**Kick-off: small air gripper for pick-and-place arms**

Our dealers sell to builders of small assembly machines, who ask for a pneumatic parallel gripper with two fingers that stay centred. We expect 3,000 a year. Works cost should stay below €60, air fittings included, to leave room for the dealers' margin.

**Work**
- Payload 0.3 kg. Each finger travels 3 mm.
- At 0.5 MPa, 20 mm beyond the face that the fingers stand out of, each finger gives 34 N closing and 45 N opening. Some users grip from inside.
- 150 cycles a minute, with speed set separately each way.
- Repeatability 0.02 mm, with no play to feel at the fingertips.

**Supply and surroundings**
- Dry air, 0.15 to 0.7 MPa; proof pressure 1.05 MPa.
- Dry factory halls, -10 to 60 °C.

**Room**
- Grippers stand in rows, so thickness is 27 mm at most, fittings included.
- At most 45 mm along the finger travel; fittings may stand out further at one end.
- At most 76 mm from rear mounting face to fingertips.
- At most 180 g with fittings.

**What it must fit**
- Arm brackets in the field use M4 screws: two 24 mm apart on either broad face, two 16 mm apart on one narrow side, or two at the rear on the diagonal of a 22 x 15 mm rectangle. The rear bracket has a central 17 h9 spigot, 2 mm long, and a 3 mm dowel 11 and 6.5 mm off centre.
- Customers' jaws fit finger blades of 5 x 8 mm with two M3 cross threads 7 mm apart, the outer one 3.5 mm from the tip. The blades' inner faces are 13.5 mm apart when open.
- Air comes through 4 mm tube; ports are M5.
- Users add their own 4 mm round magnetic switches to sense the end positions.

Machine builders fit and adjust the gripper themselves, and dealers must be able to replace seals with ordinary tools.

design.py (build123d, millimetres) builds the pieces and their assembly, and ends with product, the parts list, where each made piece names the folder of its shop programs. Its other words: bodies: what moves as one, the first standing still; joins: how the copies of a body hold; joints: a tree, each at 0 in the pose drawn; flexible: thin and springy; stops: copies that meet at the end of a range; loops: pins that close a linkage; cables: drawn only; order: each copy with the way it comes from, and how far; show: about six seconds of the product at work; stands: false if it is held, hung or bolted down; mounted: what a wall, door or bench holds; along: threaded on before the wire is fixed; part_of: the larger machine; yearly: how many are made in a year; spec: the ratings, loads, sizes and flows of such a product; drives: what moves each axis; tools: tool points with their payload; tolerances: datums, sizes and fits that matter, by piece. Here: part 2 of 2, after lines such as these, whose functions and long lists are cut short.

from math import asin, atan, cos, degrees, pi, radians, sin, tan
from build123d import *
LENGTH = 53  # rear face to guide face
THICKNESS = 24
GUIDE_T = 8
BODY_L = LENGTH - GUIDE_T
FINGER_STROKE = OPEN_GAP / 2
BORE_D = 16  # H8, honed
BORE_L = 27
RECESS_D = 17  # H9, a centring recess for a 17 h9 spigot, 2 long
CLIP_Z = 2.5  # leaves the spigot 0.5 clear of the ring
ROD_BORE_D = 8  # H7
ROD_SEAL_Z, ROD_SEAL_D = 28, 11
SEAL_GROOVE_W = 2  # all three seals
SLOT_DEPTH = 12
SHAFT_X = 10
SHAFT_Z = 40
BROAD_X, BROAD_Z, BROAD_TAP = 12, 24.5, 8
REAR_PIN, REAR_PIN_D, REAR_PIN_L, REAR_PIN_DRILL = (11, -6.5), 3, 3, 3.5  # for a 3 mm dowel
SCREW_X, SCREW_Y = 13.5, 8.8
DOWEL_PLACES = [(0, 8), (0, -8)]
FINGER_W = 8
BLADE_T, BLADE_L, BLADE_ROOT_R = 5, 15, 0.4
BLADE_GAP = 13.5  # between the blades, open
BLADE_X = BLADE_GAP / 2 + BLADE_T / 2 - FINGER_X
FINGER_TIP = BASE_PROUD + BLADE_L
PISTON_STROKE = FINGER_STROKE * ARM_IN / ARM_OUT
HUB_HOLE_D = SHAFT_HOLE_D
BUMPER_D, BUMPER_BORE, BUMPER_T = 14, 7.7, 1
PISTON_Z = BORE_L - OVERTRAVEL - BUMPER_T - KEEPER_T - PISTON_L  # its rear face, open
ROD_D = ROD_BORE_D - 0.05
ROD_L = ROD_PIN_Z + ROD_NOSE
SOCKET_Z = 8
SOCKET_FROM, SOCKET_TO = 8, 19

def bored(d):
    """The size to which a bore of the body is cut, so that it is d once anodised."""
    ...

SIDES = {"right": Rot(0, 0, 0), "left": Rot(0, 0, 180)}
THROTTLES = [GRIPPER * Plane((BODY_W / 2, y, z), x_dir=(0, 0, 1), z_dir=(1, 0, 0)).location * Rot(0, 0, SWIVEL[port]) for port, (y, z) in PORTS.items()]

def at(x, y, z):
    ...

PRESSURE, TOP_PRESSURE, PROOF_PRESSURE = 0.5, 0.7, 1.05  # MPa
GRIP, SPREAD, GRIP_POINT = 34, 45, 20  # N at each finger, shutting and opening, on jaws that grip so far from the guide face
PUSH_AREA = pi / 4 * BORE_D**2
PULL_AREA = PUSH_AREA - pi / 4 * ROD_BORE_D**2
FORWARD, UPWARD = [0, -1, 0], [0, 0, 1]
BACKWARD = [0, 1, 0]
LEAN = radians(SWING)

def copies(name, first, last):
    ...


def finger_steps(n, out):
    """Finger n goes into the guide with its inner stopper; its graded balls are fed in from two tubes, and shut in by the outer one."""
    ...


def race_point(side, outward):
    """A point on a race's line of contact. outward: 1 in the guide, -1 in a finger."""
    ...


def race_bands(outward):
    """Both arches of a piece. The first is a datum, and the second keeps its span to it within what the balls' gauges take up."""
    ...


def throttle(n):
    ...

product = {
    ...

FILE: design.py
    "order": [
        {"put": ["Body-1"]},
        {"put": ["Rod seal-1"], "from": BACKWARD, "travel": 35},  # on a stepped mandrel, heel first, until it meets the groove's far flank
        {"group": "piston", "steps": [
            {"put": ["Piston-1"]},
            {"put": ["Magnet-1"], "from": FORWARD, "travel": 8},
            {"put": ["Magnet cap-1"], "from": FORWARD, "travel": 5},
            {"put": ["Rod-1"], "from": FORWARD, "travel": 10},  # turned by its slot, the bare piston in a collet
            {"put": ["Piston seal-1"], "from": BACKWARD, "travel": 6},
            {"put": ["Bumper-1"], "from": FORWARD, "travel": 22},
            {"put": ["Rod pin-1"], "from": UPWARD, "travel": 14}]},  # until the flat punch lands on the neck, a forked packer in the slot
        {"put": ["@piston"], "from": BACKWARD, "travel": 48},
        {"put": ["Lever-1"], "from": [cos(LEAN), sin(LEAN), 0], "travel": 19},
        {"put": ["Lever-2"], "from": [-cos(LEAN), sin(LEAN), 0], "travel": 19},
        {"put": copies("Lever shaft", 1, 2), "from": UPWARD, "travel": 26},
        {"put": copies("Set screw", 1, 2), "from": FORWARD, "travel": 8},
        {"put": copies("Dowel", 1, 2), "from": FORWARD, "travel": 8},
        {"group": "guide", "steps": [{"put": ["Guide-1"]}, *finger_steps(1, 1), *finger_steps(2, -1)]},
        {"put": ["@guide"], "from": FORWARD, "travel": 12},  # the preload keeps the fingers where they are set, over the forks
        {"put": copies("Guide screw", 1, 4), "from": FORWARD, "travel": 30},
        {"group": "cap", "steps": [{"put": ["Rear cap-1"]}, {"put": ["Cap O-ring-1"], "from": FORWARD, "travel": 8}]},
        {"put": ["@cap"], "from": BACKWARD, "travel": 12},
        {"put": ["Retaining ring-1"], "from": BACKWARD, "travel": 6},
        {"put": throttle(2), "from": [1, 0, 0], "travel": 12},
        {"put": throttle(1), "from": [1, 0, 0], "travel": 12},
    ],
    "show": [
        {"move": {"piston": PISTON_STROKE}, "seconds": 1},
        {"move": {"piston": PISTON_STROKE}, "seconds": 0.8},
        {"move": {"piston": 0}, "seconds": 1},
        {"move": {"piston": 0}, "seconds": 0.6},
        {"move": {"piston": PISTON_STROKE}, "seconds": 0.6},
        {"move": {"piston": 0}, "seconds": 0.6},
        {"move": {"piston": PISTON_STROKE}, "seconds": 0.6},
        {"move": {"piston": 0}, "seconds": 0.6},
    ],
    # The body's bands lie on its sizes as cut. Anodised, the cylinder is 16 H8, the recess 17 H9 and the rod guide 8 H7; pin holes are plugged.
    "tolerances": {
        "Body": {"general": "ISO 2768-mK", "datums": [[0, SCREW_Y + 2, BODY_L], [bored(BORE_D) / 2, 0, BORE_L / 2], [*DOWEL_PLACES[0], BODY_L - 2]],
                 "features": [{"at": [bored(BORE_D) / 2, 0, BORE_L / 2], "size": "H8", "ra": 0.2},
                              {"at": [bored(RECESS_D) / 2, 0, CLIP_Z / 2], "size": "H9", "position": 0.03, "ra": 1.6},
                              {"at": [*REAR_PIN, REAR_PIN_L / 2], "size": "H9", "position": 0.1},
                              {"at": [bored(ROD_BORE_D) / 2, 0, BODY_L - SLOT_DEPTH - 1], "size": "H7", "position": 0.03, "ra": 0.8},
                              {"at": [bored(ROD_SEAL_D) / 2, 0, ROD_SEAL_Z + SEAL_GROOVE_W / 2], "size": "H9", "ra": 1.6},
                              *[{"at": [sx * SHAFT_X, SCREW_Y, SHAFT_Z], "size": "H7", "position": 0.05} for sx in (1, -1)]]},
        "Rod": {"general": "ISO 2768-mK", "datums": [[ROD_D / 2, 0, ROD_L / 4]],
                "features": [{"at": [ROD_D / 2, 0, ROD_L / 4], "size": "h7", "ra": 0.2}]},
        "Guide": {"general": "ISO 2768-mK", "datums": [[0, SCREW_Y + 2, -GUIDE_T], race_point(1, 1)], "features": race_bands(1)},
        "Finger": {"general": "ISO 2768-mK", "datums": [race_point(1, -1), [BLADE_X - BLADE_T / 2, FINGER_W / 3, FINGER_TIP / 2]], "features": race_bands(-1)},
        "Lever": {"general": "ISO 2768-mK", "datums": [[HUB_HOLE_D / 2, 0, 0]], "features": [{"at": [HUB_HOLE_D / 2, 0, 0], "size": "H7", "ra": 0.4}]},
    },
    "stands": False,
    "mounted": ["Body-1"],
    "part_of": "pick-and-place arm",
    "spec": {
        "grams": 150,
        "size": [None, LENGTH + FINGER_TIP, THICKNESS],
        "celsius": [-10, 60],
        "work": [{"drive": "piston", "by": "fluid", "out": f"{side} finger", "travel": FINGER_STROKE, "newtons": force, "rated": round(PRESSURE * area)}
                 for side in SIDES for force, area in ((GRIP, PULL_AREA), (SPREAD, PUSH_AREA))],
        "loads": [{"in": "Body-1", "bar": 10 * PROOF_PRESSURE},
                  *[{"on": f"Finger-{n}", "newtons": round(force * TOP_PRESSURE / PRESSURE), "way": [sx * way, 0, 0], "at": at(sx * x, 0, LENGTH + GRIP_POINT)}
                    for n, sx in ((1, 1), (2, -1)) for force, way, x in ((GRIP, 1, BLADE_GAP / 2), (SPREAD, -1, BLADE_GAP / 2 + BLADE_T))]],
        "flows": [{"of": "air", "bar": 10 * TOP_PRESSURE, "in": list((place * Pos(SOCKET_TO, 0, SOCKET_Z)).position), "out": chamber, "bore": 1}
                  for place, chamber in zip(THROTTLES, (at((BUMPER_D + BORE_D) / 4, 0, BORE_L - BUMPER_T / 2), at(0, 0, PISTON_Z - 1)))],
        "mates": [["Body-1", "M4"], ["Body-1", "M5"], ["Body-1", f"holes {2 * BROAD_X}"], ["Finger-1", "M3"]],
    },
}
